We keep getting asked by steelworks and machine builders for a driverless, battery-electric flatbed that carries 10 t between halls, across an open yard. Today they tie up a truck and two people for every move. Loads are up to 5.4 x 2.2 m and stand 1.4 m above the deck, usually on four feet 150 mm square that can land anywhere. The deck shouldn't be higher than 950 mm. The bays are tight, so it has to drive sideways and turn on the spot, and stay within 7.5 x 3 m and 2.9 m high.

Laden, it should do 9 km/h on the level, creep up short 10% ramps and hold there. Yard joints and drain covers stand up to 20 mm proud. It works in rain, so IP55, and should last six hours on a charge if it drives two thirds of the time, half of that laden. The tender class is 96 V and 24 kW of drive. People walk about everywhere: it must detect them whichever way it travels and stop in time, to PL d. If it dies in a gateway, we must be able to tow it out on the level. Our crane lifts 6.5 t, so that's the limit for the empty vehicle.

We'd build about 30 a year, and I'd like the build cost near €150,000. We're a steel fabricator with a machine shop. There's no money for press tools or moulds, and the paint line takes nothing over 6 m.

---

**Ten tonnes that must also go sideways**

I estimate 5.1 t empty, but adding up the pieces brings it nearer 5.7 t, so I size the running gear for 15.7 t gross. Rolling resistance on solid tyres, at 2%, is 3.1 kN. A 10% ramp adds 15.3 kN.

Steered axles can't drive at 90° to the body. Wheels with angled rollers can, but their small rollers would meet 20 mm joints at 2 t a wheel. That leaves swivelling units. Four single tyres of 560 mm would carry 3.9 t each, and this tyre is rated at 2.7 t. With two tyres in each of four units, the mean is 1.96 t.

The pair also steers. Driven against each other 880 mm apart, the tyres turn their unit about a free slewing ring, so I need no steering motors, reducers or drives. That is a clear saving towards the €150,000. At rated torque the couple is 265 N m / 0.28 m x 0.88 m = 0.83 kN m, and at peak 2.45 kN m. Full scrub at a friction of 0.8 costs about 0.67 kN m a tyre (friction x load x width / 4), and rolling another 0.34, so 1.7 kN m in all. Turning laden at standstill therefore takes twice the rated torque for a few seconds. It is better to steer while rolling.

The units stand 4,300 mm apart lengthwise and 1,430 mm across, and swivel ±135° from straight. Crabbing needs 90°. Welded 40 mm pins stop them: peak torque on a 135 mm radius is 18 kN.

**Two motors between two tyres**

The tender's 24 kW becomes eight 3 kW servos. A servo with its 10:1 planetary reducer is 440 mm long, and the gear covers are only 420 mm apart, so two can't lie in line with the axle. I put one ahead of it and one behind. A train of 20, 35 and 60 teeth, module 4, bridges the 300 mm to the wheel and brings the ratio to 30:1.

Each wheel then gets 9.5 x 30 x 0.93 = 265 N m rated and 781 N m peak. The level asks 108 N m and the ramp 645. The reducer sees 280 N m at motor peak and allows 460. At 3,000 rpm the tyre runs at 2.9 m/s. Holding on the ramp asks 18 N m of each motor brake, which has 32.

At 240 gear cases a year, a sand pattern pays, and a die doesn't. The case is ductile iron with 1.5° of draft, milled from both sides. Its cover is milled from plate. The gears are case-hardened 16MnCr5. The hub shaft runs in two opposed taper roller bearings, because the tyre hangs outside them.

Each pair of gear cases rocks ±5° on a 50 mm pin, so both tyres stay down. The laden pin sees 19 kN at each end on a lever of 32 mm, about 50 MPa. Above it, four guide rods stand inside bonded rubber layer springs. I add no separate damper: the rubber and the bushes' friction are all the damping there is.

For one unit lifted 20 mm under a stiff frame, each spring moves a quarter of that, 5 mm. The empty vehicle has 6 mm before its rebound stops, and the laden one about 12 mm before its buffers.

The upper ring seats are milled after their pads are welded, since welding would pull them out of flat. The unit's five cables rise through the ring's bore and are bonded into one band, which winds like a clock spring in a flat cassette.

**A deck for feet that land anywhere**

The frame is a ladder of S355 hollow sections: a 180 x 180 x 8 spine and two 100 x 180 x 6 rails. Stock tube needs only a saw, a drill and a welder, which suits 30 a year and the price. With all 10 t midway between the axles, the moment is 98.1 kN x 4.3 m / 4 = 105 kN m. The three sections have about 580 cm³, so the payload gives about 180 MPa.

A thick plate deck would be simple but heavy. I use 5 mm tread plate on stringers 40 mm wide at 137 mm pitch. At 180 mm the gaps would be 140 to 148 mm, and a foot there would stand almost wholly on the plate. As a clamped strip over 150 mm, the plate sees 24,500 N / (2 x 5² mm²) = 490 MPa, and over 140 mm still 490 x (140/150)² = 427, against 235. Over gaps of 97 mm it sees 490 x (97/150)² = 205. Short stringers bridge the 150 mm between the axle members and the next cross members. Behind the spine's end, a 12 mm plate carries the free edges of the panels at their seam. The closer supports add about 110 kg. Under 2.5 t, the stringers over the wheels (40 x 60 x 3, 0.5 m span) reach 308 MPa if they work alone, and the plate welded to them shares the load. Those over the bay and the wheels lift off with their panels.

The skirts and panels are laser-cut S235, folded where needed. The body is 6.5 m long, so it is sprayed after welding instead of going through the paint line.

**Seeing over the load, and people beside it**

A single mast could hold the lidar, but not two satellite antennas well apart. I put a welded arch across the front, with the lidar in its middle and two satellite antennas 1,100 mm apart for heading. The lidar's window starts at 2,482 mm, and the highest load ends at 2,242.

Two 270° safety scanners on diagonal corners cover every direction, each guarding one end and one whole side. I estimate a laden stop from full speed at 3.2 m. When it crabs, the field's far corner is then 6.52 m along and 3.7 m out, 7.5 m away, and the specified reach is 8.4 m. Contact edges cover both ends, and four stop buttons the sides.

Two 48 V, 360 Ah packs in series give 96 V and 35 kWh. They lie between the axles with the power gear and the drives. The controllers sit behind the left front door. Signal cables run from there to the bay and the tail inside the spine.

**Building and opening it**

Each slewing pad is welded to its axle members before its seat is milled, and then goes into the frame. The four units are built aside and bolted under the pads from above. Packs, drives and cables follow, then the arch, doors and hatches, and the deck panels last. Motors, reducers and the inner wheel bearings can be changed with the gear case closed. A hold-to-run button opens the brakes from a standby battery. Its 8 m lead is kept behind the right front door and plugs into the charging recess; if the plug is pulled out, the brakes close. Towing on the level takes about 3 kN, through hoist rings in the side lifting bosses.

**Check against the brief**

- Payload 10 t: not shown for the frame. The 180 MPa leave out the vehicle's own weight, feet over one rail and fatigue of the welds; these have to be worked out before proof loading to 11 t. The tyre rating asks that the load's centre lies within about 1.3 m of midway lengthwise when it is centred across.
- Feet of 150 mm: to be tested. By calculation the worst stringer reaches 308 MPa against 355, and the plate between two supports 205 against 235. Both assume an even 2.5 t a foot and yield near 2.9; the buyer must say how unevenly loads stand, and thicker sections may follow.
- Deck: met, about 6.06 x 2.5 m for loads of 5.4 x 2.2, 842 mm high over the tread against 950.
- Envelope: met. Over bumpers and scanner guards it is 6,632 x 2,632 mm, and 2,562 high, within 7,500 x 3,000 x 2,900. A tyre passes about 50 mm outside the skirt as it swivels. That can crush a foot, so the units may swivel only while fields along both sides are clear. Whether these fit a tight bay, and whether the lowered scanners see past a turned-out tyre to the far one, has to be checked.
- View over a 1.4 m load: met for level sight; the ground close behind the load stays hidden from the lidar.
- Sideways and on the spot: met by the swivel range, 135° against 90° and 72°; laden turning at standstill is to be tested.
- Speed: met, 10.5 km/h by gearing against 9.
- 10% ramp: torque and holding met by calculation, at low speed only. It asks 2.4 times the rated torque, so how long a ramp the motors stand is to be tested.
- 20 mm joints: missed from standstill, otherwise to be tested. The springs' travel is enough with a centred load, but there is little damping. From standstill, a laden axle square against a 20 mm edge asks 19.3 kN x 0.104 m = 2.0 kN m a tyre. Peak torque in front and the push from behind give 0.78 + 2.8 kN x 0.26 m = 1.5, so it needs a run-up. Stopped against an edge, the vehicle controller has to back off half a metre and take it again; this routine isn't in the model yet.
- 96 V and 24 kW: met, by 2 x 48 V and 8 x 3 kW.
- Six hours: to be tested. 31 kWh usable allows 5.2 kW on average, which is tight at full speed. Rolling, gears and controls take 25 kWh at 9 km/h and 29 at 10.5; motor losses, starts and ramps have to be added, and past 31 the packs must grow.
- IP55: missed as drawn. The signal leads only part fill their 32 mm grommets between wheels and bay; these need sealing inserts, and then the test.
- Stopping for people: missed for anyone lying on the ground, since the scanners look about 0.45 and 0.65 m above it, and for a foot beside a swivelling tyre until the side fields are proved; otherwise to be tested. Both must hang low enough to find the lying test body of ISO 3691-4, 200 mm thick; clearance and false stops at a ramp's foot have to be worked out. The scanner housings are small for that reach. If the supplier can't confirm the rating, the speed must come down. PL d isn't shown until the whole chain is calculated. A full stop feeds 580 A back through a circuit rated at 280; unless it and the packs can take that, brake resistors are needed.
- Towing: missed as drawn; someone has to hold the button all the while. With a key in the recess, that would be a walk beside moving wheels in a gateway. Laid along the deck, clear of the tyres, the 8 m lead reaches 4 m past either end, so its holder follows well behind. Nothing in the model holds the free units on course; they need a swivel lock, and then the test.
- Empty mass: met by estimate, 5.1 to 5.7 t against 6.5, which leaves 0.8 t for tackle; to be weighed.
- Cost: not costed; it has to be, against €150,000, before release. Steering by the drive wheels, stock tube and sand-cast cases serve it.
- No press tools or moulds: met; the gear case needs only a sand pattern and its core box. Paint line: met by spraying the body.

The lowered scanners, the side fields, the sealing inserts, the swivel lock and the back-off routine aren't in the model that follows, and I hold back its release for them.

design.py (build123d, millimetres) builds the pieces and their assembly, and ends with product, the parts list, where each made piece names the folder of its shop programs. Its other words: bodies: what moves as one, the first standing still; joins: how the copies of a body hold; joints: a tree, each at 0 in the pose drawn; stops: copies that meet at the end of a range; couples: gears, screws, belts and cables; rolls: how it runs on the floor; springs: their two ends; cables: drawn only; order: each copy with the way it comes from, and how far; show: about six seconds of the product at work; along: threaded on before the wire is fixed; carries: the load of its use; yearly: how many are made in a year; spec: the ratings, loads, sizes and flows of such a product; drives: what moves each axis; tools: tool points with their payload. Part 1 of 6:

FILE: design.py
"""Flatbed AGV for 10 t: a welded frame on four swivelling twin-tyre drive units, with a sensor arch.

The front is toward -y, the vehicle's left toward +x."""
import math
from functools import cache

from build123d import *


# ---------------------------------------------------------------- body
LENGTH, WIDTH, DECK_Z, SKIRT_Z = 6500, 2500, 840, 300
DECK_T, SKIN, PANEL = 5, 4, 3  # deck plate; skirts and end panels; floors, bulkheads, doors and arch
FRAME_TOP = DECK_Z - DECK_T
INNER_X, INNER_Y = WIDTH / 2 - SKIN, LENGTH / 2 - SKIN
CORNER_CUT, CORNER_R, CORNER_LAP = 120, 40, 26  # the corners are cut back between two bands
LEDGE_Z, BAND_Z = 352, 780
MIDDLE_Y, WHEELBASE, UNIT_X = 50, 4300, 715
AXLES = (MIDDLE_Y - WHEELBASE / 2, MIDDLE_Y + WHEELBASE / 2)
CLEAR = {3: 3.4, 4: 4.5, 5: 5.5, 6: 6.6, 8: 9, 10: 11, 12: 13.5, 16: 17.5, 20: 22, 24: 26}  # ISO 273 clearance holes
SINK = {10: (17, 11), 12: (20, 12.5)}  # counterbores: diameter, depth
CLINCH_HOLE, CLINCH_BODY, CLINCH_SHANK = {4: 5.4, 5: 6.4, 6: 8.7}, {4: (7.9, 2), 5: (8.7, 2), 6: (11, 4)}, 0.9  # nuts behind sheet that is thinner than its screws

# Ladder frame of hollow sections (width, height, wall)
SPINE, RAIL, CROSS, BEARER = (180, 180, 8), (100, 180, 6), (100, 100, 4), (60, 40, 5)
FRAME_Z = FRAME_TOP - RAIL[1]
RAIL_X = INNER_X - RAIL[0] / 2
SPAN = INNER_X - RAIL[0] - SPINE[0] / 2
SPAN_X = SPINE[0] / 2 + SPAN / 2
ROW_PITCH, END_ROW, AXLE_ROW = 795, 2860, 310
ROWS = [MIDDLE_Y + d for d in (-END_ROW, *(k * ROW_PITCH for k in range(-2, 3)), END_ROW)]
FRAME_L = 2 * END_ROW + CROSS[0]
BAY_HALF = 2 * ROW_PITCH - CROSS[0] / 2 - PANEL  # the equipment bay, between its bulkheads
BAY_REACH = WHEELBASE / 2 - BAY_HALF  # from a swivel to the bay's side of the bulkhead
CABINETS = (MIDDLE_Y - FRAME_L / 2 - PANEL, MIDDLE_Y + FRAME_L / 2 + PANEL)  # outer faces of the end bulkheads
MEMBER_WAY, MEMBER_WAY_X, MEMBER_WAY_Z = 80, 231, 718  # cable holes from each unit to its drive; all pass their leads' plugs
MEMBER_DRAIN, MEMBER_DRAIN_PITCH = 12, 940  # spray that enters an axle member by its cable holes runs out at both ends, beside the pad
WAY_Z, WAY_D, MOTOR_WAYS, SIGNAL_WAYS = 700, 50, (120, 40), (-36, -102)
GROMMET_HOLE, GROMMET_LIP, MOTOR_WAY, MOTOR_LEAD = 40, 3, 64, 16
SPINE_WAYS, SPINE_MOUTH = (-1250, -400, 1250), 140  # the spine is the signal duct
BEARER_HOLES, BEARER_BOSS, BEARER_THREAD, VENT_D = (230, 550, 870), 20, 16, 8.5
FLOOR_Z = SKIRT_Z + PANEL
BEARER_Z = FLOOR_Z + BEARER[1]

# Deck
SEAMS = (ROWS[0], ROWS[1], ROWS[3], ROWS[5], LENGTH / 2)
DECK_GAP, DECK_EDGE, DECK_SCREW_X = 2, 55, (65, RAIL_X)
DECK_SCREW_Y = [y for a, b in zip(SEAMS, SEAMS[1:]) for y in (a + DECK_EDGE, min(b - DECK_EDGE, ROWS[-1]))]
TREAD_PITCH, TREAD_L, TREAD_W, TREAD_H, TREAD_KG = 52, 34, 5, 1.5, 40.2  # rolled tread plate, EN 10363, and its mass a m2; the frame's threads are drilled through the laid-on panels after welding
LOAD_STOP, LOAD_STOP_AT = (300, 100, 20), (930, -2895)
BAY_STRINGER, STRINGER, STRINGER_PITCH, STRINGER_PLAY, LEDGER = (40, 80, 3), (40, 60, 3), 137, 12, (880, 20, 10)  # the pitch leaves gaps of 97 under the plate
STRINGER_X = [SPAN_X + k * STRINGER_PITCH for k in range(-3, 4)]
BAY_FIELD, AXLE_FIELD = ROW_PITCH - CROSS[0], 2 * AXLE_ROW - RAIL[0]  # clear lengths between the members
END_FIELD, TAIL_FIELD = END_ROW - WHEELBASE / 2 - AXLE_ROW - (CROSS[0] + RAIL[0]) / 2, INNER_Y - CABINETS[1]
SHORT_FIELD = WHEELBASE / 2 - AXLE_ROW - 2 * ROW_PITCH - (CROSS[0] + RAIL[0]) / 2  # between an axle member and the bay's end
SEAM_PLATE = (SPINE[0] - STRINGER[0], TAIL_FIELD, 12)  # under the panels' seam, behind the spine's end
CORNER_STRINGER_X = STRINGER_X[-1] + STRINGER_PITCH  # behind the rails' ends, from the bulkhead to the corner's slanted plate
CORNER_FIELD = TAIL_FIELD + INNER_X - (CORNER_STRINGER_X - STRINGER[0] / 2) - (CORNER_CUT - SKIN) - SKIN * math.sqrt(2)  # along its longer side

# Sides
TRIM_OUT = ((390, SKIRT_Z), (390, 460), (260, 670))  # half outlines of a wheel arch's trim
TRIM_IN = ((326, SKIRT_Z), (326, 415), (190, 580))
TRIM_T, TRIM_R = 10, 40
TRIM_SCREWS = [(s * x, z) for s in (-1, 1) for x, z in ((358, 335), (315, 505), (180, 625))]
LUG_TOP, LUG_FOOT, LUG_Z, LUG_EYE_Z, LUG_T, LUG_THREAD = 270, 150, 700, 765, 15, 24  # lifting plates
LUG_BOSS, LUG_BOSS_L, LUG_BOSS_THREAD = 50, RAIL[0] + LUG_T, 40  # through the rail and the plate, flush with its face
HATCH_Z, HATCH_RIM, HATCH_T, NUT_ROOM = 527, 20, 2, 18
GASKET_T, GASKET_W, GASKET_GAP, HATCH_SHOULDER = 4, 10, 2.6, 12  # the screws' shoulders stand on the skin and set the gap: the foam is squeezed 35%
HATCH_RIB, RIB_IN = (25, 3), 35  # two ribs keep a hatch flat on its gasket
HATCHES = {"Narrow": (335, 300), "Side": (465, 300), "Wide": (725, 300), "Centre": (280, 380)}  # between the screws
RIGHT_HATCHES = (("Side", -1140), ("Side", -240), ("Wide", 450), ("Narrow", 1360))
LEFT_HATCHES = (("Side", -1040), ("Side", -390), ("Narrow", 1080))
CENTRE_HATCH_Z, REAR_HATCH_X = 572, 650
STATION, STATION_T, STATION_Z, STATION_Y = (95, 185), 2, 607, (-3000, 3025)
STATION_SCREWS, STATION_WINDOW, STOP_UP, MARKER_DOWN = (76, 166), (56, 146), 35, 46
MARKER, MARKER_SCREWS = (72, 42, 12), 32  # amber side lamp
BUTTON_HOLE = 22.5  # IEC 60947-5-1, 22 mm
CHARGE_BOX, CHARGE_Y, CHARGE_Z, INLET_SCREWS, INLET_HOLE = (236, 236, 70), 270, 515, (76, 76), 62
RELEASE_AT, RELEASE_NOTCH, RELEASE_BEZEL, RELEASE_DEEP = (-80, -75), (3.2, 13), (30, 9), 45  # the socket for the button that releases the brakes, in the charging recess
ISOLATOR_Y, ISOLATOR_Z, ISOLATOR_SCREWS, ISOLATOR_HOLE = 500, 525, (56, 56), 54
FLOOR_LIGHT, FLOOR_LIGHT_SCREWS, FLOOR_LIGHT_X, FLOOR_LIGHT_Y = (200, 30, 14), 180, 1215, (-2985, 1440)
LEAD_HOLE, GLAND = 14, 12  # for one plug; M12 x 1.5 cable gland
SPARE_WAY = (-3065, 750)  # a plugged hole in the right skirt

# Ends
DOOR_X, DOOR_Z, DOOR_GAP, DOOR_DEEP, DOOR_OPEN = (250, 1060), (370, 780), 3, 22, 110
DOOR_W, DOOR_H = DOOR_X[1] - DOOR_X[0], DOOR_Z[1] - DOOR_Z[0]
DOOR_MID = (sum(DOOR_X) / 2, sum(DOOR_Z) / 2)
HINGE, HINGE_Z, HINGE_PIN, HINGE_SCREWS = (28, 55, 5), (412, 735), 7, (20, 32)  # leaf; heights; pin off the face
LATCH, LATCH_X, LATCH_Z, LATCH_UP, LATCH_SCREWS = (30, 122, 8), 312, 535, 32, (30, 75)
DOOR_RIM, DOOR_SEAL_T, DOOR_SEAL_W, DOOR_SEAL_GAP = 18, 8, 12, 5.4  # the door squeezes the foam on its frame by 33%
LATCH_GRIP = DOOR_DEEP + DOOR_SEAL_GAP + PANEL
STRAP_X, STRAP_Z, STRAP_LUG, STRAP_EYE = 810, 745, (40, 30, 6), 18  # a door's check strap
DOOR_LOOP_X, DOOR_LOOP = 1000, (220, 120)  # the slack of a door's leads: its two bends, behind the front panel
LAMP, LAMP_X, LAMP_Z, LAMP_SCREWS, REAR_LAMP_Z = (250, 52, 14), 870, 705, 190, 755
CONSOLE, CONSOLE_AT = (400, 250, 36), (-728, 528)
SCREEN, SCREEN_WINDOW, SCREEN_SCREWS, SCREEN_GLASS = (230, 175, 22), (190, 135), (210, 155), (164, 105)
BUTTON_X, BUTTON_PITCH = 160, 56
BUTTONS, SELECTORS = ([(s * BUTTON_X, row * BUTTON_PITCH) for s in (-1, 1) for row in rows] for rows in ((-1.5, -0.5, 0.5), (1.5,)))
SPEAKER, SPEAKER_AT, SPEAKER_SCREWS = (130, 125, 14), (-415, 520), (112, 107)
BUMPER_Z, BUMPER_H, BUMPER_OUT, BUMPER_RAIL = 326, 48, 66, (44, 12, 3)
BUMPER_SCREWS, BUMPER_LEAD = [350 * k for k in range(-3, 4)], 175
BUMPER_HOLE, BUMPER_GROOVE = 5.2, 16  # wide holes take up the scatter of the long row; the screws' heads lie in a groove under the rubber
GUARD_W, GUARD_H, GUARD_GAP, GUARD_OUT, GUARD_T, GUARD_SCREWS = 100, 112, 20, 110, 6, (70, 42)  # round a corner scanner
SCANNER_Z, SCANNER_SCREWS = (458, 662), 40  # front left, rear right
AERIAL_Z, AERIAL_GUIDE_Z, AERIAL_BRACKET, AERIAL_OUT, AERIAL_SCREWS, AERIAL_LEAD, SHELF_EDGE = 535, 600, (40, 38, 63), 45, 24, (48, 520), 12
RECEIVER, RECEIVER_Z, RECEIVER_SCREWS, RECEIVER_LID_SCREWS = (105, 82, 28), 400, 70, (87, 64)
RECEIVER_SOCKETS = ((0, 0), (0, -24))  # on its back: aerial, stop contacts

# ---------------------------------------------------------------- sensor arch
ARCH_Y, ARCH_DEEP, ARCH_H, ARCH_LEAN = -3200, 205, 1520, 7.5
ARCH_HALF, LEG_W, BEAM_H, ARCH_R_OUT, ARCH_R_IN = 1088, 162, 150, 230, 90
FOOT, FOOT_BOLTS, FOOT_WAY = (252, 277, 10), [(x, y) for x in (-106, 0, 106) for y in (-120, 120)], (100, 130)
FOOT_X, FOOT_Y, FOOT_Z = ARCH_HALF - LEG_W / 2, ARCH_Y + ARCH_DEEP / 2, DECK_Z + FOOT[2]
ARCH_TOP = FOOT_Z + ARCH_H
ARCH_PAD_W, ARCH_PAD_T, ARCH_PAD_NOSE = 256, 15, 142
COVER_T, COVER_EDGE, COVER_LAP = 2, 12, 26  # from a cover's edge to its screws, and to its window
LEG_COVER, SHORT_COVER, BEAM_COVER = (136, 830), (116, 612), (136, 410)  # in the right leg, in the left leg, under the beam
LEG_COVER_AT, SHORT_COVER_AT, BEAM_COVER_X = 625, 726, 425
CAMERA_X, CAMERA_DOWN, CAMERA_W, CAMERA_FACE, CAMERA_SCREWS, CAMERA_HOLE = 385, 73, 102, 70, (84, 36), 62
GNSS_X, PUCK_X, ANTENNA_SCREWS = 550, 290, 40
PEDESTAL_D, PEDESTAL_BORE, PEDESTAL_H, PEDESTAL_TOP, PEDESTAL_PCD = 115, 91, 90, 10, 103
PEDESTAL_SLOT, PEDESTAL_SLOTS, PEDESTAL_SLOT_Z, PEDESTAL_WAY, PEDESTAL_THREAD = (60, 20), 8, 44, 30, 12
PEDESTAL_DRAIN = (16, 10)  # a notch in its foot, at the rear
LIDAR_D, LIDAR_BASE, LIDAR_H, LIDAR_PCD = 103, 22, 72, 64
CAP_D, CAP_NECK, CAP_H, CAP_RIM = 210, 110, 30, 14
CANOPY_D, CANOPY_T, CANOPY_GAP, CANOPY_SCREWS, CANOPY_WINDOW = 400, 8, 5, (200, 120), (140, 130)
CANOPY_GASKET, CANOPY_GASKET_T = (174, 164), 8  # self-adhesive, round the window; the canopy squeezes it 37%
WHIP_AT, WHIP_LEAD, WHIP_BRACKET, WHIP_OUT, WHIP_SCREWS = (1120, 1170), 1050, (110, 40, 72), 38, 80  # along the right leg

# ---------------------------------------------------------------- wheel unit (x along the axle, y along travel)
TYRE_D, TYRE_W, TRACK, TYRE_LUGS = 560, 175, 880, 18
AXLE_Z = TYRE_D / 2
RIM_D, RIM_FLANGE, RIM_DISC, WHEEL_PCD, WHEEL_BOLTS, WHEEL_PILOT = 254, 316, 12, 140, 5, 94
HUB_CAP_D, HUB_CAP_Z, HUB_CAP_T = 215, 505, 2
SWIVEL, SWIVEL_NOW, ROCK, BUMP, REBOUND = 135, 90, 5, 30, 6

# Slewing ring, tray and swivel sensors
PAD, PAD_WAY, PAD_CORNER, PAD_SEAT = (540, 620, 25), 150, 40, 5  # pad and tray each have a milled seat, whose inner wall pilots the ring
PAD_FACE = FRAME_Z - PAD[2]
PAD_Z = PAD_FACE + PAD_SEAT
RING_H, RING_BODY, RING_BORE, RING_RACE, RING_PCD, RING_BOLTS = 56, 45, 342, 414, (368, 455), 12
RING_MODULE, RING_TEETH, READER_TEETH, READER_W = 5, 99, 20, 10
GREASE_R, GREASE_ANGLE, GREASE_WAY, GREASE_Z, GREASE_THREAD = 194, 105, 5, 10, 8  # two ways lead from nipples on the tray's rim to the inner ring's ports
RING_DOWEL, RING_DOWEL_HOLE, PILOT_PLAY = (10, 20), 12, 0.1
RING_DOWEL_ROOM = 10.5  # ISO 273 fine, as the rings are ordered: the pilot centres a ring, and its dowel only lines up screw holes and grease ports
PAD_GROOVE, TRAY_GROOVE = (RING_RACE + 3 - PILOT_PLAY, 515), (RING_BORE - PILOT_PLAY, 415)
TRAY_D, TRAY_T, TRAY_WAY, TRAY_SEAT = 490, 24, 100, 3
TRAY_TOP = PAD_Z - RING_H  # the ring's seat
TRAY_FACE = TRAY_TOP + TRAY_SEAT
TRAY_Z = TRAY_FACE - TRAY_T
STOP_R, STOP_D, STOP_SEAT, STOP_L, LIMIT = 135, 40, 30, 43, 130  # the welded pins stop both wheels' peak torque, 18 kN
STOP_ANGLE = SWIVEL + 2 * math.degrees(math.asin(STOP_D / 2 / STOP_R))
SENSOR_D, SENSOR_L, SENSOR_OUT = 12, 40, 3  # set by their threads to 2 mm over the tray's pin
READER_R = RING_MODULE * (RING_TEETH + READER_TEETH) / 2
READER_Z, READER_HUB, READER_HUB_H, READER_SHAFT, READER_FLAT = TRAY_FACE + 11, 30, 10, 10, 1
ENCODER_D, ENCODER_PILOT, ENCODER_PCD = 58, 36, 48
BRACKET_W, BRACKET_T, BRACKET_R, BRACKET_SCREWS, BRACKET_HOLE = 130, 6, 228, 50, 7.5  # screwed from below, with the ring in place; the wide holes set the mesh

# A unit's five cables are bonded edge to edge into one band of 16 x 54, which winds and unwinds like a clock spring in a cassette: a spool
# (loop plate, inner anchor as its drum, lid) turns with the tray inside a wall (outer anchor) on the pad. Between the anchors the band is 3.45 m long.
# From stop to stop it lies in 990 to 1260 degrees; it would be tight on the drum at 1310 and against the wall at 950. It flexes at 7.5 diameters or more
BAND, LOOP_START, LOOP_END = (MOTOR_LEAD, MOTOR_LEAD, 8, 8, 6), 45, 3 * 360
LOOP_T, LOOP_WAY, LOOP_POST_H, LOOP_PCD, LOOP_H, LOOP_LID_T, LOOP_GAP = 3, 100, 110, 128, 60, 2, 3
LOOP_Z = TRAY_FACE + LOOP_POST_H + LOOP_T
DRUM_R, DRUM_SWEEP, DRUM_H, DRUM_TAIL, KNEE_R, KNEE_SWEEP = 112, 315, LOOP_H - 1, 30, 46, 135  # the band is tied to the tail, and comes out round the knee
WALL_R, WALL_SWEEP, WALL_TAIL, WALL_H = MEMBER_WAY_X + MOTOR_LEAD / 2 + 1, 330, 190, LOOP_Z + LOOP_H + LOOP_LID_T - FRAME_Z
LOOP_D = 2 * (WALL_R - LOOP_GAP)
ANCHOR_FLAT, ANCHOR_SLOT, ANCHOR_TIES, ANCHOR_EDGE = 6, (10, 6), (8, 24, 44), 15  # the flat at the end of a rolled bend; slots for cable ties

# Suspension and rocking pin
CARRIER, CARRIER_Z, CARRIER_CORNER, RODS = (340, 420, 25), 395, 55, (230, 310)
CARRIER_TOP = CARRIER_Z + CARRIER[2]
ROD_D, ROD_PLAY, ROD_FLANGE, ROD_FLANGE_H = 50, 0.1, 104, 17  # a kerb's knock of 15 kN a unit gives 165 MPa at the roots
ROD_SPIGOT, ROD_SCREWS = (24, 10), (54, 54)
ROD_THREAD, ROD_LEAD_IN, ROD_WASHER = (12, 18), 4, (70, 12)  # thread and depth, and the lead-in's length, at the free end; the rebound stop
SLEEVE_D, SLEEVE_BORE, SLEEVE_L, SLEEVE_FLANGE, SLEEVE_FLANGE_H, SLEEVE_PCD, NIPPLE_DOWN = 70, 52, 220, 108, 12, 90, 63
SLEEVE_SPOT, SLEEVE_SPOT_DEEP = 112, 1
SLEEVE_NOSE, ROD_COLLAR = 5, (60, 4)  # the sleeve stands out of the carrier, and the collar out of the rod's flange: they centre the spring's end plates
SLEEVE_TOP, SLEEVE_SHOULDER = CARRIER_TOP + SLEEVE_NOSE, SLEEVE_SPOT_DEEP - CARRIER[2] - SLEEVE_NOSE
GUIDE_BUSH, WIPER = (55, 40), (60, 7)  # outside and length; one of each in both ends of a sleeve. ISO 3547, ISO 6195 B
WIPER_SUNK = ROD_LEAD_IN + 1  # at the rebound stop the lower wiper's lip stays on the rod's shank, clear of the washer
ROD_L = TRAY_Z - SLEEVE_TOP + SLEEVE_L + REBOUND
# A bonded rubber layer spring encloses each rod. It is pressed 3 mm at the rebound stop, 9 by the empty vehicle (2.4 kN), 27 by the laden one (8.5 kN), and 45 at the steel stop (18 kN).
STACK_D, STACK_FREE, STACK_LAYERS, STACK_PLATE, STACK_WAIST, STACK_PLAY = 110, 130, 3, 3, 1.5, 1
STACK_H = TRAY_Z - ROD_FLANGE_H - CARRIER_TOP
GREASE_NIPPLE_D = 6  # thread, major diameter
GREASE_NIPPLE_DEEP = 5.5  # length of the thread
GREASE_NIPPLE_AF = 7  # hexagon, across flats
GREASE_NIPPLE_BODY = 3  # height of the hexagon
GREASE_NIPPLE_ANGLE = 0  # the head's lean from the thread's axis
GREASE_NIPPLE_Z = 3  # height at which the head's axis leaves the thread's
GREASE_NIPPLE_OUT = 0  # along the head's axis to its foot
GREASE_NIPPLE_HEAD = 6.5  # diameter of the head's bead, which the coupler grips
BUFFER_D, BUFFER_H, BUFFER_STUD, ROCK_BUFFER_X, BUMP_X = 40, 40, 23, 150, 110
BUMP_POST_D, BUMP_CUP, BUMP_GIVE, BUMP_THREAD = 60, 48, 6, (12, 24)  # the buffer stands in a cup, whose steel rim meets the tray at twice the laden weight
BUMP_POST_H = TRAY_Z - CARRIER_TOP - BUMP - BUMP_GIVE
BUMP_FLOOR = BUMP_POST_H + BUMP_GIVE - BUFFER_H
PIVOT_D, BUSH_D, BUSH_L, BUSH_FLANGE, BUSH_T = 50, 55, 30, 65, 2.5
BEAM, BEAM_W, EAR_T, EAR_R, EAR_FOOT, EAR_Y = 120, 116, 25, 50, 146, 62  # the bar is faced to the beam's width
THRUST_RING, PIVOT_FLOAT, EAR_FACE_UP = (PIVOT_D + 0.2, 62, 3), 0.2, 36  # DIN 988; the bushes' flanges run on these hardened rings
EAR_FACE = BEAM_W / 2 + BUSH_T + THRUST_RING[2] + PIVOT_FLOAT / 2  # both ears are milled to it after welding
KEEPER, KEEPER_DEEP, KEEPER_SCREWS, KEEPER_UP = (80, 40, 8), 8, 50, 44
PIVOT_L = 2 * (EAR_Y + EAR_T) + KEEPER[2] + 10
FLANGE, FLANGE_CORNER, FLANGE_BOLTS = (270, 220, 25), 20, (230, 180)

# Gear train (z along the axle, outward from the unit's middle; x toward the motor)
MODULE, WHEEL_TEETH, IDLER_TEETH, PINION_TEETH, BACKLASH, TRAIN_RISE, REDUCER_RATIO = 4, 60, 35, 20, 0.2, 8, 10
HOB_NOSE = 0.2  # in modules
IDLER_R = MODULE * (WHEEL_TEETH + IDLER_TEETH) / 2
PINION_R = IDLER_R + MODULE * (IDLER_TEETH + PINION_TEETH) / 2
COVER_Z, CASE_Z, CASE_FLOOR, CASE_TOP, BOSS_TOP = 210, 235, 286, 302, 378
CASE_CIRCLES = ((0, 0, 152), (345, -40, 40), (345, 130, 40))  # the outline runs round these
LOBE_D, WEB_W, BOLT_SPOT, BOLT_SEAT = 38, 32, 26, CASE_TOP - 2  # the flange screws go in from the wheel's side, through two lobes and two webs
CASE_WALL, CASE_DRAFT, CASE_FILLET, BOSS_D, BOSS_CORE, IDLER_BOSS, IDLER_BOSS_TOP = 22, 1.5, 5, 165, 114, 62, 312
DOWEL, DOWEL_HOLE, CASE_THREAD, SHIELD_THREAD, PILOT_DEEP = (10, 30), 17, 20, 16, 5
DOWEL_SLOT = 12  # one dowel places the cover; the other stands in a slot of this length that points at the first, and only keeps it from turning
CASE_PLUGS = ((170, 118), (245, 20))  # breather; level plug, at whose level both taper bearings and the idler's needles dip
GEAR_Z, GEAR_W, GEAR_BORE, GEAR_HUB, GEAR_KEY = 240, 40, 65, 84, (18, 11, 45, 7, 4.4)  # DIN 6885: b, h, l, t1, t2
PINION_BORE, PINION_KEY = 32, (10, 8, 36, 5, 3.3)
OUTER_BEARING, OUTER_Z = (70, 125, 26.25, 24, 21), 335  # 30214: bore, outside, T, B, C; the cup's shoulder
INNER_BEARING, INNER_Z, INNER_SHOULDER = (60, 110, 23.75, 22, 19), 225, 98  # 30212
SEAL, SPACER_D = (100, 125, 12), 80  # DIN 3760; a 30214 allows 81 on its cone's small face
SHIM_STEPS = ((70, 6), (78, 2.5))  # a 30212 allows 70 as far as 4 past its cup. Ground at assembly to give 0.05 of end float
CUP_TIGHT, CONE_TIGHT = 0.04, 0.02  # seats N6, journals m6
LOCKNUT, LOCKNUT_PITCH = (60, 80, 11), 2  # KM 12
LOCKNUT_Z = INNER_Z - INNER_BEARING[2] - LOCKNUT[2]
SHIM_Z = INNER_Z - INNER_BEARING[2] + INNER_BEARING[3]
GEAR_HUB_Z = SHIM_Z + sum(length for _, length in SHIM_STEPS)
SPACER_L = OUTER_Z + OUTER_BEARING[2] - OUTER_BEARING[3] - GEAR_Z - GEAR_W
SHAFT_END, HUB_Z, HUB_D, HUB_T = 187, 385, 180, 20
SHOULDER_FILLET = 1.6  # at the outer cone's shoulder; a 30214 allows 2
NEEDLES, IDLER_HUB, IDLER_PLAY, IDLER_PIN_IN = (35, 45, 30), 58, 0.3, 14  # NK 35/30
IDLER_BORE, IDLER_SHOULDER, IDLER_RACE = NEEDLES[1] - 0.03, 39, NEEDLES[0] - 0.03  # P6 and f6, which leave the needles 0.04 of play
EXTERNAL_CIRCLIP_T = 1.5  # ring thickness
EXTERNAL_CIRCLIP_LUG = 5.2  # height of the lugs, across the ring
EXTERNAL_CIRCLIP_B = 3.6  # ring's width opposite the gap
EXTERNAL_CIRCLIP_HOLE = 2.5  # plier holes
EXTERNAL_CIRCLIP_WIDE = 5.0  # width of a lug, along the ring
EXTERNAL_CIRCLIP_GROOVE = 30.3  # groove diameter
EXTERNAL_CIRCLIP_GAP = 4.7  # gap between the lugs, fitted
IDLER_SEAT, IDLER_SPOT = CASE_FLOOR + 1.5, IDLER_HUB + 6  # spot face on the cast floor
PINION_SPOT, PINION_FLOOR = 50, CASE_FLOOR + 4  # milled 5.5 clear of the reducer's shaft
SERVO_W, SERVO_PILOT, SERVO_PCD, SERVO_SHAFT, SERVO_KEY = 130, 110, 145, 22, 6  # 130 flange, on motor and reducer
REDUCER_W, REDUCER_PCD, REDUCER_FLANGE, REDUCER_THREAD = 140, 175, 25, 17  # its output flange is screwed on from outside
REDUCER_L, STATOR_L, BRAKE_L, FEEDBACK_L, SERVO_FLANGE = 155, 185, 55, 45, 12
SERVO_Z = COVER_Z - REDUCER_L
SHIELD_T, SHIELD_R, SKID, SKID_AT, SKID_SCREWS, SKID_UP = 6, 10, (450, 180, 47), (285, -76), 100, 31
GUSSET = (70, 170)  # along the skid and up the gear cover
HOOD, HOOD_AT, HOOD_SCREWS = (300, 96, 44), (378, 112), ((352, 127), (352, 152))
SERVO_RATED, SERVO_PEAK, SERVO_RPM, EFFICIENCY = 9.5, 28, 3000, 0.93
RATIO = REDUCER_RATIO * WHEEL_TEETH / PINION_TEETH

# ---------------------------------------------------------------- electrics
PLATE_T, EAR_W, EAR_H = 8, 14, 3  # aluminium mounting plates; the ears of the units on them
SOCKET_D, SOCKET_H, SOCKET_PITCH = 14, 12, 24  # M12 sockets, IEC 61076-2-101
M23, M40, POLE_SOCKET = 26, 40, 26  # power sockets for 30 A, for 75 A, and single poles for 200 A
PACK, PACK_X, PACK_Y, PACK_SCREWS, PACK_POLES, PACK_POLE_Z = (820, 560, 290), 550, ROWS[3] + ROW_PITCH / 2, 600, 200, 220
POWER_PLATE, POWER_AT, POWER_SCREWS = (720, 640), (550, ROWS[3] - ROW_PITCH / 2), (640, 450)
POWER_UNITS = {  # size, place on the plate, sockets across and up
    "Main fuse": ((120, 50, 50), (230, 150), (2, 1)),
    "Main contactor": ((210, 80, 75), (230, 30), (5, 1)),
    "Charge fuse": ((100, 50, 50), (-100, 195), (2, 1)),
    "Charge contactor": ((130, 80, 75), (60, 195), (3, 1)),
    "Control fuse": ((80, 40, 40), (48, 40), (2, 1)),
    "Branch fuses": ((230, 60, 50), (-150, 90), (5, 1)),
    "Converter": ((200, 120, 60), (190, -140), (4, 1)),
    "Brake relay": ((130, 70, 75), (-60, -195), (3, 1)),
    "Diode module": ((90, 80, 50), (-235, 190), (2, 2)),
    "Standby battery": ((130, 170, 100), (-225, -228), (2, 1)),
    "Release relay": ((170, 70, 75), (0, 278), (4, 1)),
}
POWER_PITCH = 42
BUSBAR, BUSBAR_AT, BUSBAR_WAYS, BUSBAR_PITCH, BUSBAR_POSTS = (340, 30, 8), (-140, -110), 7, 38, 310
INSULATOR_D, INSULATOR_H, LUG_SHEET = 30, 35, 2.5
HEAT_PLATE, HEAT_Z, HEAT_SCREWS = (400, 260), 460, (370, 230)
DRIVE, DRIVE_SCREWS, DRIVE_SOCKET_OUT = (300, 200, 95), (314, 160), 72
DRIVE_TOP = (*(-x for x in MOTOR_WAYS), *(14 + 22 * k for k in range(6)))  # sockets for the unit's cables: motors, their feedback, the swivel's encoder and sensors
DRIVE_FRONT = {"+": (-110, -50), "-": (-70, -50), "can in": (30, 50), "can out": (60, 50), "sto in": (90, 20), "sto out": (120, 20),
               "aux in": (-30, 20), "aux out": (0, 20), "brake in": (-90, 50), "brake out": (-60, 50), "release in": (60, -20), "release out": (90, -20)}
CONTROL_PLATE, CONTROL_AT, CONTROL_SCREWS = (740, 360), (670, 560), (710, 320)
CONTROL_UNITS = {
    "Navigation computer": ((190, 120, 70), (-230, 85), (3, 1)),
    "Satellite receiver": ((110, 90, 45), (-35, 85), (4, 1)),
    "Ethernet switch": ((130, 90, 45), (125, 85), (5, 2)),
    "Radio router": ((70, 90, 35), (270, 85), (2, 3)),
    "Vehicle controller": ((150, 110, 45), (-255, -80), (5, 2)),
    "Safety controller": ((170, 110, 60), (-55, -80), (6, 3)),
    "Distributor": ((76, 110, 35), (295, -80), (3, 3)),
}
BOARD, BOARD_AT, BOARD_UP = (160, 100, 1.6), (150, -80), 10
BOARD_HOLES = ((-75, -45), (-75, 45), (75, -45), (75, 45), (-14, 38), (0, -38))  # the last two back the terminals
BOARD_INPUTS, BOARD_OUTPUTS, BOARD_EDGE, TERMINAL_H = (-45, 10), (-48, -16, 16, 48), 42, 10  # terminals on its two long edges

CAP_HEADS = {3: (5.5, 2.5), 4: (7, 3), 5: (8.5, 4), 6: (10, 5), 8: (13, 6), 10: (16, 8), 12: (18, 10), 16: (24, 14)}
BUTTON_HEADS = {3: (5.7, 1.65, 2), 4: (7.6, 2.2, 2.5), 5: (9.5, 2.75, 3), 6: (10.5, 3.3, 4), 8: (14, 4.4, 5)}
SUNK_HEAD = 2.24  # ISO 10642: the head's diameter over the thread's
LEAD_IN, RUNNING, TIGHT = 1, 0.06, 0.04  # chamfer; play of a running fit; interference of a press fit
EDGE_BREAK = 0.3  # cut edges of sheet: milled on hatches and trims, tumbled on small pieces, brushed by hand on the others; not drawn
ON = (Align.CENTER, Align.CENTER, Align.MIN)
UNDER = (Align.CENTER, Align.CENTER, Align.MAX)
FLIP = Rot(180, 0, 0)


# ================================================================ patterns and features
def polar(r, angle):
    return (r * math.cos(math.radians(angle)), r * math.sin(math.radians(angle)))


def circle_of(pcd, count, start=0):
    return [polar(pcd / 2, start + 360 * k / count) for k in range(count)]


def corners(size, at=(0, 0)):
    return [(at[0] + i * size[0] / 2, at[1] + j * size[1] / 2) for i in (-1, 1) for j in (-1, 1)]


def pair(pitch, at=(0, 0), upright=False):
    return [(at[0], at[1] + s * pitch / 2) if upright else (at[0] + s * pitch / 2, at[1]) for s in (-1, 1)]


def both_sides(half):
    """A symmetric outline from its right half."""
    return [*half, *((-x, y) for x, y in reversed(half))]


def round_holes(points, d):
    """Holes in the sketch that is being drawn."""
    with Locations(*points):
        Circle(d / 2, mode=Mode.SUBTRACT)


def windows(points, size, r=6):
    """Rounded openings in the sketch that is being drawn."""
    with Locations(*points):
        RectangleRounded(size[0], size[1], r, mode=Mode.SUBTRACT)


def bores(points, d, z0, z1, plane=Plane.XY, mode=Mode.SUBTRACT):
    """Cylinders between two heights over a plane, cut from the part that is being built."""
    with Locations(*[plane.location * Pos(x, y, min(z0, z1)) for x, y in points]):
        Cylinder(d / 2, abs(z1 - z0), align=ON, mode=mode)


def bosses(points, d, z0, z1, plane=Plane.XY):
    bores(points, d, z0, z1, plane, Mode.ADD)


def blind_holes(points, d, z, depth, core=None):
    """Holes from the face at z, down if depth is negative; under a thread the core hole runs on, and ends in the drill's point."""
    core, run_on = (core, 3 * (d - core)) if core else (d, 0)
    floor = abs(depth) + run_on
    outline = [(0, 0), (d / 2, 0), (d / 2, abs(depth)), *([(core / 2, abs(depth)), (core / 2, floor)] if run_on else []), (0, floor + 0.3 * core)]
    hole = Solid.revolve(section_of(outline).face(), 360, Axis.Z)
    with Locations(*[Pos(x, y, z) * (FLIP if depth < 0 else Pos()) for x, y in points]):
        add(hole, mode=Mode.SUBTRACT)


def sunk_holes(points, thread, z, depth):
    with Locations(*[(x, y, z) for x, y in points]):
        CounterSinkHole(CLEAR[thread] / 2, SUNK_HEAD * thread / 2, depth, 90)


def section_of(outline):
    """The half section (radius, height) of a round piece, to revolve about z."""
    with BuildSketch(Plane.XZ) as section:
        with BuildLine():
            Polyline(*outline, close=True)
        make_face()
    return section.sketch


def steps(*rows, edge=LEAD_IN, inside=False):
    """An outline (radius, height) through cylinders (diameter, from, to), with a chamfer on each edge that stands out."""
    way, points = (1 if inside else -1), []
    for k, (d, z0, z1) in enumerate(rows):
        stands_out = [not 0 <= j < len(rows) or way * (rows[j][0] - d) > 2 * edge for j in (k - 1, k + 1)]
        points += [(d / 2 + way * edge, z0), (d / 2, z0 + edge)] if stands_out[0] else [(d / 2, z0)]
        points += [(d / 2, z1 - edge), (d / 2 + way * edge, z1)] if stands_out[1] else [(d / 2, z1)]
    return points


def lathe_section(outside, inside=None):
    return section_of([*outside, *reversed(inside or [(0, outside[0][1]), (0, outside[-1][1])])])


def fold(at, out, toward, width, length, t, r, angle=90):
    """A bend with its flange. at: the middle of the sheet's edge, on the side that it is folded toward."""
    plane = Plane(at, x_dir=out, z_dir=Vector(out).cross(Vector(toward)))
    spot = lambda radius, a: Vector(0, r) + Vector(polar(radius, a - 90))
    run = Vector(polar(length, angle))
    with BuildSketch(plane) as section:
        with BuildLine():
            ThreePointArc(spot(r, 0), spot(r, angle / 2), spot(r, angle))
            Polyline(spot(r, angle), spot(r, angle) + run, spot(r + t, angle) + run, spot(r + t, angle))
            ThreePointArc(spot(r + t, angle), spot(r + t, angle / 2), spot(r + t, 0))
            Line(spot(r + t, 0), spot(r, 0))
        make_face()
    extrude(section.sketch, width / 2, both=True)


def folded_pan(w, h, depth, t):
    """A pan with four folded sides. Its outer face lies on z = 0, its sides point to -z."""
    # Its corners are welded shut and ground; they are drawn open, as they leave the brake
    flat = (w - 4 * t, h - 4 * t)
    Box(*flat, t, align=UNDER)
    for i, j in ((1, 0), (-1, 0), (0, 1), (0, -1)):
        fold((i * flat[0] / 2, j * flat[1] / 2, -t), (i, j, 0), (0, 0, -1), flat[abs(i)], depth - 2 * t, t, t)


def hollow_section(size, length):
    w, h, wall = size
    with BuildSketch(Plane.YZ) as section:
        RectangleRounded(w, h, 2 * wall)
        RectangleRounded(w - 2 * wall, h - 2 * wall, wall, mode=Mode.SUBTRACT)
    extrude(section.sketch, length / 2, both=True)


def gear_outline(module, teeth, z):
    """Involute teeth of 20 degrees, thinned by the backlash, with the roots that a hob leaves; one tooth points along x."""
    pitch_r, pressure, step, nose = module * teeth / 2, math.radians(20), 2 * math.pi / teeth, HOB_NOSE * module
    thick, sunk = math.pi * module / 2 - BACKLASH, 1.25 * module - nose
    involute = lambda a: math.tan(a) - a
    on_flank = lambda r: (r, thick / (2 * pitch_r) + involute(pressure) - involute(math.acos(pitch_r * math.cos(pressure) / r)))

    def on_root(slope):
        along, up = sunk * math.tan(slope) + nose * math.sin(slope), pitch_r - sunk - nose * math.cos(slope)
        rolled = thick / 2 + sunk * (math.tan(pressure) + math.tan(slope)) + nose / math.cos(pressure)
        return (math.hypot(along, up), rolled / pitch_r - math.atan2(along, up))

    root = [on_root(math.radians(a)) for a in (0, 35, 55, 65, 70)]
    flank = [root[-1], *(on_flank(root[-1][0] + share * (pitch_r + module - root[-1][0])) for share in (0.2, 0.55, 1))]
    edges = []
    for k in range(teeth):
        spot = lambda point, side, turn=k: Vector(*polar(point[0], math.degrees(turn * step + side * point[1])), z)
        edges += [Edge.make_spline([spot(point, side) for point in curve]) for curve in (root, flank) for side in (-1, 1)]
        edges += [Edge.make_three_point_arc(*(spot(flank[-1], side) for side in (-1, 0, 1))), Edge.make_line(spot(root[0], 1), spot(root[0], -1, k + 1))]
    return Face(Wire(edges))


def case_outline(z, inset=0, lobes=True):
    """The outline of the gear case: tangents and arcs round its three circles and its two lobes."""
    hub, *motor_end = CASE_CIRCLES
    lower, upper = [(x, y, LOBE_D / 2) for x, y in corners(FLANGE_BOLTS)[:2]]
    rings = [(Vector(x, y), r - inset) for x, y, r in (*([hub, upper, hub, lower] if lobes else []), hub, *motor_end)]
    normals = [math.degrees(math.atan2((b - a).Y, (b - a).X) - math.acos((ra - rb) / (b - a).length)) for (a, ra), (b, rb) in zip(rings, rings[1:] + rings[:1])]
    with BuildSketch(Plane.XY.offset(z)) as outline:
        with BuildLine():
            for k, (centre, r) in enumerate(rings):
                following, r_following = rings[(k + 1) % len(rings)]
                CenterArc(centre, r, normals[k - 1], (normals[k] - normals[k - 1]) % 360)
                Line(centre + Vector(polar(r, normals[k])), following + Vector(polar(r_following, normals[k])))
        make_face()
    return outline.sketch


def keyway(bore, key, z0, z1):
    with Locations((0, 0, z0)):
        Box(bore / 2 + key[4], key[0], z1 - z0, align=(Align.MIN, Align.CENTER, Align.MIN), mode=Mode.SUBTRACT)


def key_seat(d, key, z):
    with BuildSketch(Plane.YZ.offset(d / 2 - key[3])) as seat:
        with Locations((0, z)):
            SlotOverall(key[2], key[0], rotation=90)
    extrude(seat.sketch, key[1], mode=Mode.SUBTRACT)


def socket_grid(count, pitch=SOCKET_PITCH):
    return [((i - (count[0] - 1) / 2) * pitch, ((count[1] - 1) / 2 - j) * pitch) for j in range(count[1]) for i in range(count[0])]


def cover_screws(size, rows, across=3):
    """So many screws across each end of an arch cover, and pairs between."""
    width, length = (s - 2 * COVER_EDGE for s in size)
    return [(x, (k / (rows - 1) - 0.5) * length) for k in range(rows) for n in [across if k in (0, rows - 1) else 2] for x, _ in socket_grid((n, 1), width / (n - 1))]


def loop_radius(angle):
    """The middle of the coiled band, at an angle about the swivel."""
    first = DRUM_R + MOTOR_LEAD / 2
    return first + (MEMBER_WAY_X - first) * math.sin(math.pi / 2 * (angle - LOOP_START) / (LOOP_END - LOOP_START))


def facing(origin, out, up=(0, 0, 1)):
    """A place on a wall: x to the right as seen from outside, y up, z out."""
    return Plane(origin, x_dir=Vector(up).cross(Vector(out)), z_dir=out).location


# Places that several pieces share
IDLER_AT, PINION_AT = polar(IDLER_R, TRAIN_RISE), polar(PINION_R, TRAIN_RISE)
BOARD_POSTS = [(BOARD_AT[0] + x, BOARD_AT[1] + y) for x, y in BOARD_HOLES]
SERVO_BOLTS, SLEEVE_SCREWS, ENCODER_SCREWS = circle_of(SERVO_PCD, 4, 45), circle_of(SLEEVE_PCD, 4, 45), circle_of(ENCODER_PCD, 3, 90)
REDUCER_BOLTS = [(PINION_AT[0] + x, PINION_AT[1] + y) for x, y in circle_of(REDUCER_PCD, 4, 45)]
ROD_BOLTS = [p for rod in corners(RODS) for p in corners(ROD_SCREWS, rod)]
TRAY_DOWEL, PAD_DOWEL = (polar(pcd / 2, 180 / RING_BOLTS) for pcd in RING_PCD)
LOOP_POSTS = circle_of(LOOP_PCD, 3, 60 - SWIVEL_NOW)
PEDESTAL_SCREWS = circle_of(PEDESTAL_PCD, 4, 180 / PEDESTAL_SLOTS)
SEAM_R = CASE_CIRCLES[0][2] - CASE_WALL / 2
CASE_SCREWS = [*(polar(SEAM_R, a) for a in (90, 120, 180, 240, 280)), (150, -112), (290, -82), (374, -40), (374, 125), (300, 156), (150, 148)]
CASE_DOWELS, JACK_HOLES = [polar(SEAM_R, 260), (225, 152)], [(75, -128), (262, 155)]
DOWEL_LINE = Vector(1, 0).get_angle(Vector(CASE_DOWELS[1]) - Vector(CASE_DOWELS[0]))
SHIELD_SCREWS = [*pair(SKID_SCREWS, (SKID_AT[0], SKID_AT[1] + SKID_UP)), *HOOD_SCREWS]
GROMMETS = {"Grommet": (GROMMET_HOLE, 32, PANEL), "Member grommet": (MEMBER_WAY, MEMBER_WAY - 6, RAIL[2]), "Spine grommet": (WAY_D, 40, SPINE[2]),  # hole, bore, wall
            "Lead grommet": (MOTOR_WAY, MOTOR_LEAD, PANEL), "Tray grommet": (TRAY_WAY, TRAY_WAY - 14, TRAY_T)}
PAD_STOPS = [polar(STOP_R, -90 + s * STOP_ANGLE) for s in (-1, 1)]
PAD_SENSORS = [polar(STOP_R, -90 + a) for a in (0, -LIMIT, LIMIT)]
GREASE_PORTS = circle_of(2 * GREASE_R, 2, GREASE_ANGLE)
GREASE_MOUTHS = [facing((x, y, GREASE_Z), (x, y, 0)) for x, y in circle_of(TRAY_D, 2, GREASE_ANGLE)]
KNEE_AT = Vector(polar(DRUM_R - KNEE_R, LOOP_START)) + Vector(polar(ANCHOR_FLAT, LOOP_START - 90))  # the centre of the knee's bend
LEG_COVER_SCREWS, SHORT_COVER_SCREWS, BEAM_COVER_SCREWS = cover_screws(LEG_COVER, 7), cover_screws(SHORT_COVER, 3, across=2), cover_screws(BEAM_COVER, 3)
LEAN_SIN, LEAN_COS = math.sin(math.radians(ARCH_LEAN)), math.cos(math.radians(ARCH_LEAN))
ARCH_OUTER = ((ARCH_HALF, 0), (ARCH_HALF - ARCH_H * LEAN_SIN / LEAN_COS, ARCH_H))
ARCH_INNER = ((ARCH_HALF - LEG_W, 0), (ARCH_HALF - LEG_W - (ARCH_H - BEAM_H) * LEAN_SIN / LEAN_COS, ARCH_H - BEAM_H))
LEG_INSIDE = [facing((s * ARCH_INNER[0][0], 0, 0), (-s * LEAN_COS, 0, -LEAN_SIN), (-s * LEAN_SIN, 0, LEAN_COS)) for s in (-1, 1)]
RIGHT_COVER, LEFT_COVER = LEG_INSIDE[0] * Pos(0, LEG_COVER_AT), LEG_INSIDE[1] * Pos(0, SHORT_COVER_AT)
LEG_OUTSIDE = facing((-ARCH_HALF, 0, 0), (-LEAN_COS, 0, LEAN_SIN), (LEAN_SIN, 0, LEAN_COS))
BEAM_UNDERSIDE = facing((0, 0, ARCH_H - BEAM_H), (0, 0, -1), (1, 0, 0))
WHIP_DROP, AERIAL_DROP = WHIP_BRACKET[1] - SHELF_EDGE, AERIAL_BRACKET[1] - SHELF_EDGE  # from a bracket's shelf to its screws
AERIAL_HOLES = [p for z in (AERIAL_Z, AERIAL_GUIDE_Z) for p in pair(AERIAL_SCREWS, (0, z - AERIAL_DROP))]


# ================================================================ frame
def make_spine():
    with BuildPart() as spine:
        hollow_section(SPINE, FRAME_L)
        bores([(y - MIDDLE_Y, s * DECK_SCREW_X[0]) for y in DECK_SCREW_Y for s in (-1, 1)], 6, 0, SPINE[1])
        bores([(y, WAY_Z - FRAME_TOP + SPINE[1] / 2) for y in SPINE_WAYS], WAY_D, -SPINE[0], SPINE[0], Plane.XZ)
    return spine.part


def rail_rooms(hatches):
    """Where the nuts of the hatches' upper screws stand in a rail's outer wall: along it and up from its middle."""
    return [p for kind, y in hatches for p in pair(HATCHES[kind][0], (y - MIDDLE_Y, HATCH_Z + HATCHES[kind][1] / 2 - FRAME_TOP + RAIL[1] / 2))]


RAIL_BOSSES = pair(WHEELBASE, (0, LUG_EYE_Z - FRAME_TOP + RAIL[1] / 2))


def side_rail(side, hatches):
    with BuildPart() as rail:
        hollow_section(RAIL, FRAME_L)
        bores([(y - MIDDLE_Y, 0) for y in DECK_SCREW_Y], 6, 0, RAIL[1])
        bores(RAIL_BOSSES, LUG_BOSS, -RAIL[0], RAIL[0], Plane.XZ)
        bores(rail_rooms(hatches), NUT_ROOM, side * (RAIL[0] / 2 - RAIL[2] - 1), side * RAIL[0], Plane.XZ)
    return rail.part


def make_right_rail():
    return side_rail(-1, RIGHT_HATCHES)


def make_left_rail():
    return side_rail(1, LEFT_HATCHES)


def tapped_post(d, length, thread, depth, core):
    with BuildPart() as post:
        Cylinder(d / 2, length, align=ON)
        blind_holes([(0, 0)], thread, length, -depth, core)
    return post.part


def make_lifting_boss():
    return tapped_post(LUG_BOSS, LUG_BOSS_L, LUG_THREAD, LUG_BOSS_THREAD, 21)  # takes the whole 36 mm shank of an M24 hoist ring


def make_bearer_boss():
    return tapped_post(BEARER_BOSS, BEARER[1] - BEARER[2], 8, BEARER_THREAD, 6.8)


MEMBER_WAYS = pair(2 * MEMBER_WAY_X, (UNIT_X - SPAN_X, MEMBER_WAY_Z - FRAME_TOP + RAIL[1] / 2))

def make_axle_member():
    with BuildPart() as member:
        hollow_section(RAIL, SPAN)
        bores(MEMBER_WAYS, MEMBER_WAY, -RAIL[0], RAIL[0], Plane.XZ)
        bores(pair(MEMBER_DRAIN_PITCH), MEMBER_DRAIN, -RAIL[1], 0)
    return member.part


def make_cross_member():
    with BuildPart() as member:
        hollow_section(CROSS, SPAN)
        bores([(0, 0)], VENT_D, -CROSS[1], 0)
    return member.part


def make_floor_bearer():
    with BuildPart() as bearer:
        hollow_section(BEARER, 2 * INNER_X)
        bores([(s * x, 0) for x in BEARER_HOLES for s in (-1, 1)], BEARER_BOSS, 0, BEARER[1])
    return bearer.part


def stringer(size, length, vented=False):
    with BuildPart() as beam:
        hollow_section(size, length)
        if vented:
            bores([(0, 0)], VENT_D, -size[1], 0)
    return beam.part


def make_bay_stringer():
    return stringer(BAY_STRINGER, BAY_FIELD - STRINGER_PLAY)


def make_axle_stringer():
    return stringer(STRINGER, AXLE_FIELD - STRINGER_PLAY)


def make_end_stringer():
    return stringer(STRINGER, END_FIELD, vented=True)


def make_tail_stringer():
    return stringer(STRINGER, TAIL_FIELD, vented=True)


def make_short_stringer():
    return stringer(STRINGER, SHORT_FIELD, vented=True)


def make_seam_plate():
    with BuildPart() as plate:
        Box(*SEAM_PLATE, align=UNDER)
    return plate.part


def make_corner_stringer():
    """Mitred at one end; it is turned over for the other side, so its vent is in its longer wall."""
    with BuildPart() as beam:
        hollow_section(STRINGER, CORNER_FIELD)
        split(bisect_by=Plane((CORNER_FIELD / 2, STRINGER[0] / 2, 0), z_dir=(-1, 1, 0)))
        bores([(0, 0)], VENT_D, -STRINGER[0], 0, Plane.XZ)
    return beam.part


def make_ledger():
    with BuildPart() as ledger:
        Box(*LEDGER)
    return ledger.part


def ring_seat(groove, z, depth):
    """A flat groove from the face at z, down if depth is negative, with a lead-in on its inner wall."""
    (pilot, outside), lead = groove, math.copysign(LEAD_IN, depth)
    revolve(section_of([(pilot / 2 - LEAD_IN, z), (outside / 2, z), (outside / 2, z + depth), (pilot / 2, z + depth), (pilot / 2, z + lead)]), Axis.Z, mode=Mode.SUBTRACT)


def pad_blank():
    with BuildPart() as blank:
        with BuildSketch():
            RectangleRounded(PAD[0], PAD[1], PAD_CORNER)
            round_holes([(0, 0)], PAD_WAY)
            round_holes(PAD_STOPS, STOP_SEAT)
        extrude(amount=PAD[2])
    return blank.part


def make_slewing_pad():
    with BuildPart() as pad:
        add(pad_blank())
        ring_seat(PAD_GROOVE, 0, PAD_SEAT)
        bores(circle_of(RING_PCD[1], RING_BOLTS), CLEAR[12], 0, PAD[2])
        bores(PAD_SENSORS, SENSOR_D, 0, PAD[2])
        blind_holes([PAD_DOWEL], RING_DOWEL[0], PAD_SEAT, RING_DOWEL_HOLE)
    return pad.part


def make_arch_pad():
    back = CABINETS[0] - FOOT_Y
    with BuildPart() as pad:
        with BuildSketch() as outline:
            with Locations((0, (back - ARCH_PAD_NOSE) / 2)):
                Rectangle(ARCH_PAD_W, back + ARCH_PAD_NOSE)
            chamfer(outline.vertices().group_by(Axis.Y)[0], 12)
            round_holes(FOOT_BOLTS, 10)
            windows([(0, 0)], FOOT_WAY, 20)
        extrude(amount=ARCH_PAD_T)
    return pad.part


def make_bay_bulkhead():
    with BuildPart() as bulkhead:
        with BuildSketch():
            with Locations((0, (SKIRT_Z + FRAME_TOP) / 2)):
                Rectangle(2 * INNER_X, FRAME_TOP - SKIRT_Z)
            for x, width in ((-RAIL_X, RAIL[0]), (0, SPINE[0] + 1), (RAIL_X, RAIL[0])):
                with Locations((x, FRAME_TOP)):
                    Rectangle(width, 2 * RAIL[1], mode=Mode.SUBTRACT)
            for x in (-UNIT_X, UNIT_X):
                round_holes([(x - way, WAY_Z) for way in SIGNAL_WAYS], GROMMET_HOLE)
                round_holes([(x - way, WAY_Z) for way in MOTOR_WAYS], MOTOR_WAY)
                round_holes(corners(HEAT_SCREWS, (x, HEAT_Z)), CLEAR[6])
        extrude(amount=-PANEL)
    return bulkhead.part


def end_bulkhead(screws):
    with BuildPart() as bulkhead:
        with BuildSketch():
            with Locations((0, (SKIRT_Z + FRAME_TOP) / 2)):
                Rectangle(2 * INNER_X, FRAME_TOP - SKIRT_Z)
            windows([(0, FRAME_TOP - SPINE[1] / 2)], (SPINE_MOUTH, SPINE_MOUTH), 20)
            if screws:
                round_holes(screws, CLEAR[6])
        extrude(amount=-PANEL)
    return bulkhead.part


def make_front_bulkhead():
    return end_bulkhead(corners(CONTROL_SCREWS, CONTROL_AT))


def make_rear_bulkhead():
    return end_bulkhead([])


def floor(y0, y1):
    """The floor between two walls, with the holes of the floor lights under it."""
    with BuildPart() as sheet:
        with BuildSketch():
            Rectangle(2 * INNER_X, y1 - y0)
            for at in [(s * FLOOR_LIGHT_X, y - (y0 + y1) / 2) for s in (-1, 1) for y in FLOOR_LIGHT_Y if y0 < y < y1]:
                round_holes(pair(FLOOR_LIGHT_SCREWS, at, upright=True), 3)
                round_holes([at], LEAD_HOLE)
        extrude(amount=PANEL)
    return sheet.part


def make_bay_floor():
    return floor(MIDDLE_Y - BAY_HALF, MIDDLE_Y + BAY_HALF)


def make_front_floor():
    return floor(-INNER_Y, CABINETS[0])


def make_rear_floor():
    return floor(CABINETS[1], INNER_Y)


# ================================================================ skin (x along the wall, y the height, z outward)
def wall_outline(half, ear):
    """A wall between two cut-back corners; its bottom band runs on to the corners."""
    Polygon(*both_sides([(ear, SKIRT_Z), (ear, LEDGE_Z), (half - CORNER_CUT, LEDGE_Z), (half - CORNER_CUT, FRAME_TOP)]), align=None)


def hatch_opening(kind, at):
    windows([at], [s - 2 * HATCH_RIM for s in HATCHES[kind]], 10)
    round_holes(corners(HATCHES[kind], at), CLINCH_HOLE[6])


def lug_outline():
    with BuildSketch() as outline:
        Polygon(*both_sides([(LUG_FOOT / 2, LUG_Z), (LUG_TOP / 2, FRAME_TOP - 20), (LUG_TOP / 2, FRAME_TOP)]), align=None)
        fillet(outline.vertices().filter_by(lambda v: v.Y < FRAME_TOP - 1), 20)
    return outline.sketch


def wheel_arch_outline(half):
    with BuildSketch() as outline:
        Polygon(*both_sides(half), align=None)
        fillet(outline.vertices().filter_by(lambda v: v.Y > SKIRT_Z + 1), TRIM_R)
    return outline.sketch


def skirt(hand, hatches):
    """hand: 1 where the wall's x runs with the vehicle's y (the left side), else -1."""
    with BuildPart() as sheet:
        with BuildSketch():
            wall_outline(LENGTH / 2, LENGTH / 2)
            for y in AXLES:
                with Locations((hand * y, 0)):
                    add(wheel_arch_outline(TRIM_IN), mode=Mode.SUBTRACT)
                    add(lug_outline(), mode=Mode.SUBTRACT)
                round_holes([(hand * y + x, z) for x, z in TRIM_SCREWS], CLINCH_HOLE[6])
            for kind, y in hatches:
                hatch_opening(kind, (hand * y, HATCH_Z))
            for y in STATION_Y:
                windows([(hand * y, STATION_Z)], STATION_WINDOW)
                round_holes(corners(STATION_SCREWS, (hand * y, STATION_Z)), 4)
            if hand == 1:
                windows([(CHARGE_Y, CHARGE_Z)], [s - 2 * PANEL for s in CHARGE_BOX[:2]])
                round_holes([(ISOLATOR_Y, ISOLATOR_Z)], ISOLATOR_HOLE)
                round_holes(corners(ISOLATOR_SCREWS, (ISOLATOR_Y, ISOLATOR_Z)), 4)
            else:
                round_holes([(hand * SPARE_WAY[0], SPARE_WAY[1])], LEAD_HOLE)
        extrude(amount=-SKIN)
    return sheet.part


def make_right_skirt():
    return skirt(-1, RIGHT_HATCHES)


def make_left_skirt():
    return skirt(1, LEFT_HATCHES)


def end_panel_outline():
    wall_outline(WIDTH / 2, INNER_X)
    hatch_opening("Centre", (0, CENTRE_HATCH_Z))
    round_holes([(x, BUMPER_Z) for x in BUMPER_SCREWS], 4)
    round_holes([(BUMPER_LEAD, BUMPER_Z)], LEAD_HOLE)


def lamp_holes(at):
    round_holes(pair(LAMP_SCREWS, at), CLEAR[4])
    round_holes([at], LEAD_HOLE)


def make_front_panel():
    with BuildPart() as panel:
        with BuildSketch():
            end_panel_outline()
            for s in (-1, 1):
                windows([(s * DOOR_MID[0], DOOR_MID[1])], (DOOR_W, DOOR_H), 2)
                for z in HINGE_Z:
                    round_holes(pair(HINGE_SCREWS[1], (s * (DOOR_X[1] + HINGE_SCREWS[0]), z), upright=True), CLINCH_HOLE[5])
        extrude(amount=-SKIN)
    return panel.part


def make_rear_panel():
    with BuildPart() as panel:
        with BuildSketch():
            end_panel_outline()
            for s in (-1, 1):
                hatch_opening("Wide", (s * REAR_HATCH_X, HATCH_Z))
                lamp_holes((s * LAMP_X, REAR_LAMP_Z))
        extrude(amount=-SKIN)
    return panel.part


def corner_plate(*holes):
    """The slanted face of a corner, with a lap behind each wall. holes: (points, diameter)."""
    flat = (CORNER_CUT - SKIN) * math.sqrt(2) - 4 * SKIN * math.tan(math.pi / 8)
    middle, high = (FLOOR_Z + FRAME_TOP) / 2, FRAME_TOP - FLOOR_Z
    with BuildPart() as plate:
        with BuildSketch():
            with Locations((0, middle)):
                Rectangle(flat, high)
            for points, d in holes:
                round_holes(points, d)
        extrude(amount=-SKIN)
        for s in (-1, 1):
            fold((s * flat / 2, middle, -SKIN), (s, 0, 0), (0, 0, -1), high, CORNER_LAP, SKIN, SKIN, 45)
    return plate.part


def make_front_right_corner():
    return corner_plate((AERIAL_HOLES, 3), ([AERIAL_LEAD], GLAND), (pair(RECEIVER_SCREWS, (0, RECEIVER_Z)), CLEAR[4]), ([(x, RECEIVER_Z + y) for x, y in RECEIVER_SOCKETS], LEAD_HOLE))


def scanner_corner(z):
    return corner_plate((corners(GUARD_SCREWS, (0, z)), CLINCH_HOLE[6]), ([(0, z)], GLAND))


def make_front_left_corner():
    return scanner_corner(SCANNER_Z[0])


def make_rear_right_corner():
    return scanner_corner(SCANNER_Z[1])


def make_rear_left_corner():
    return corner_plate()
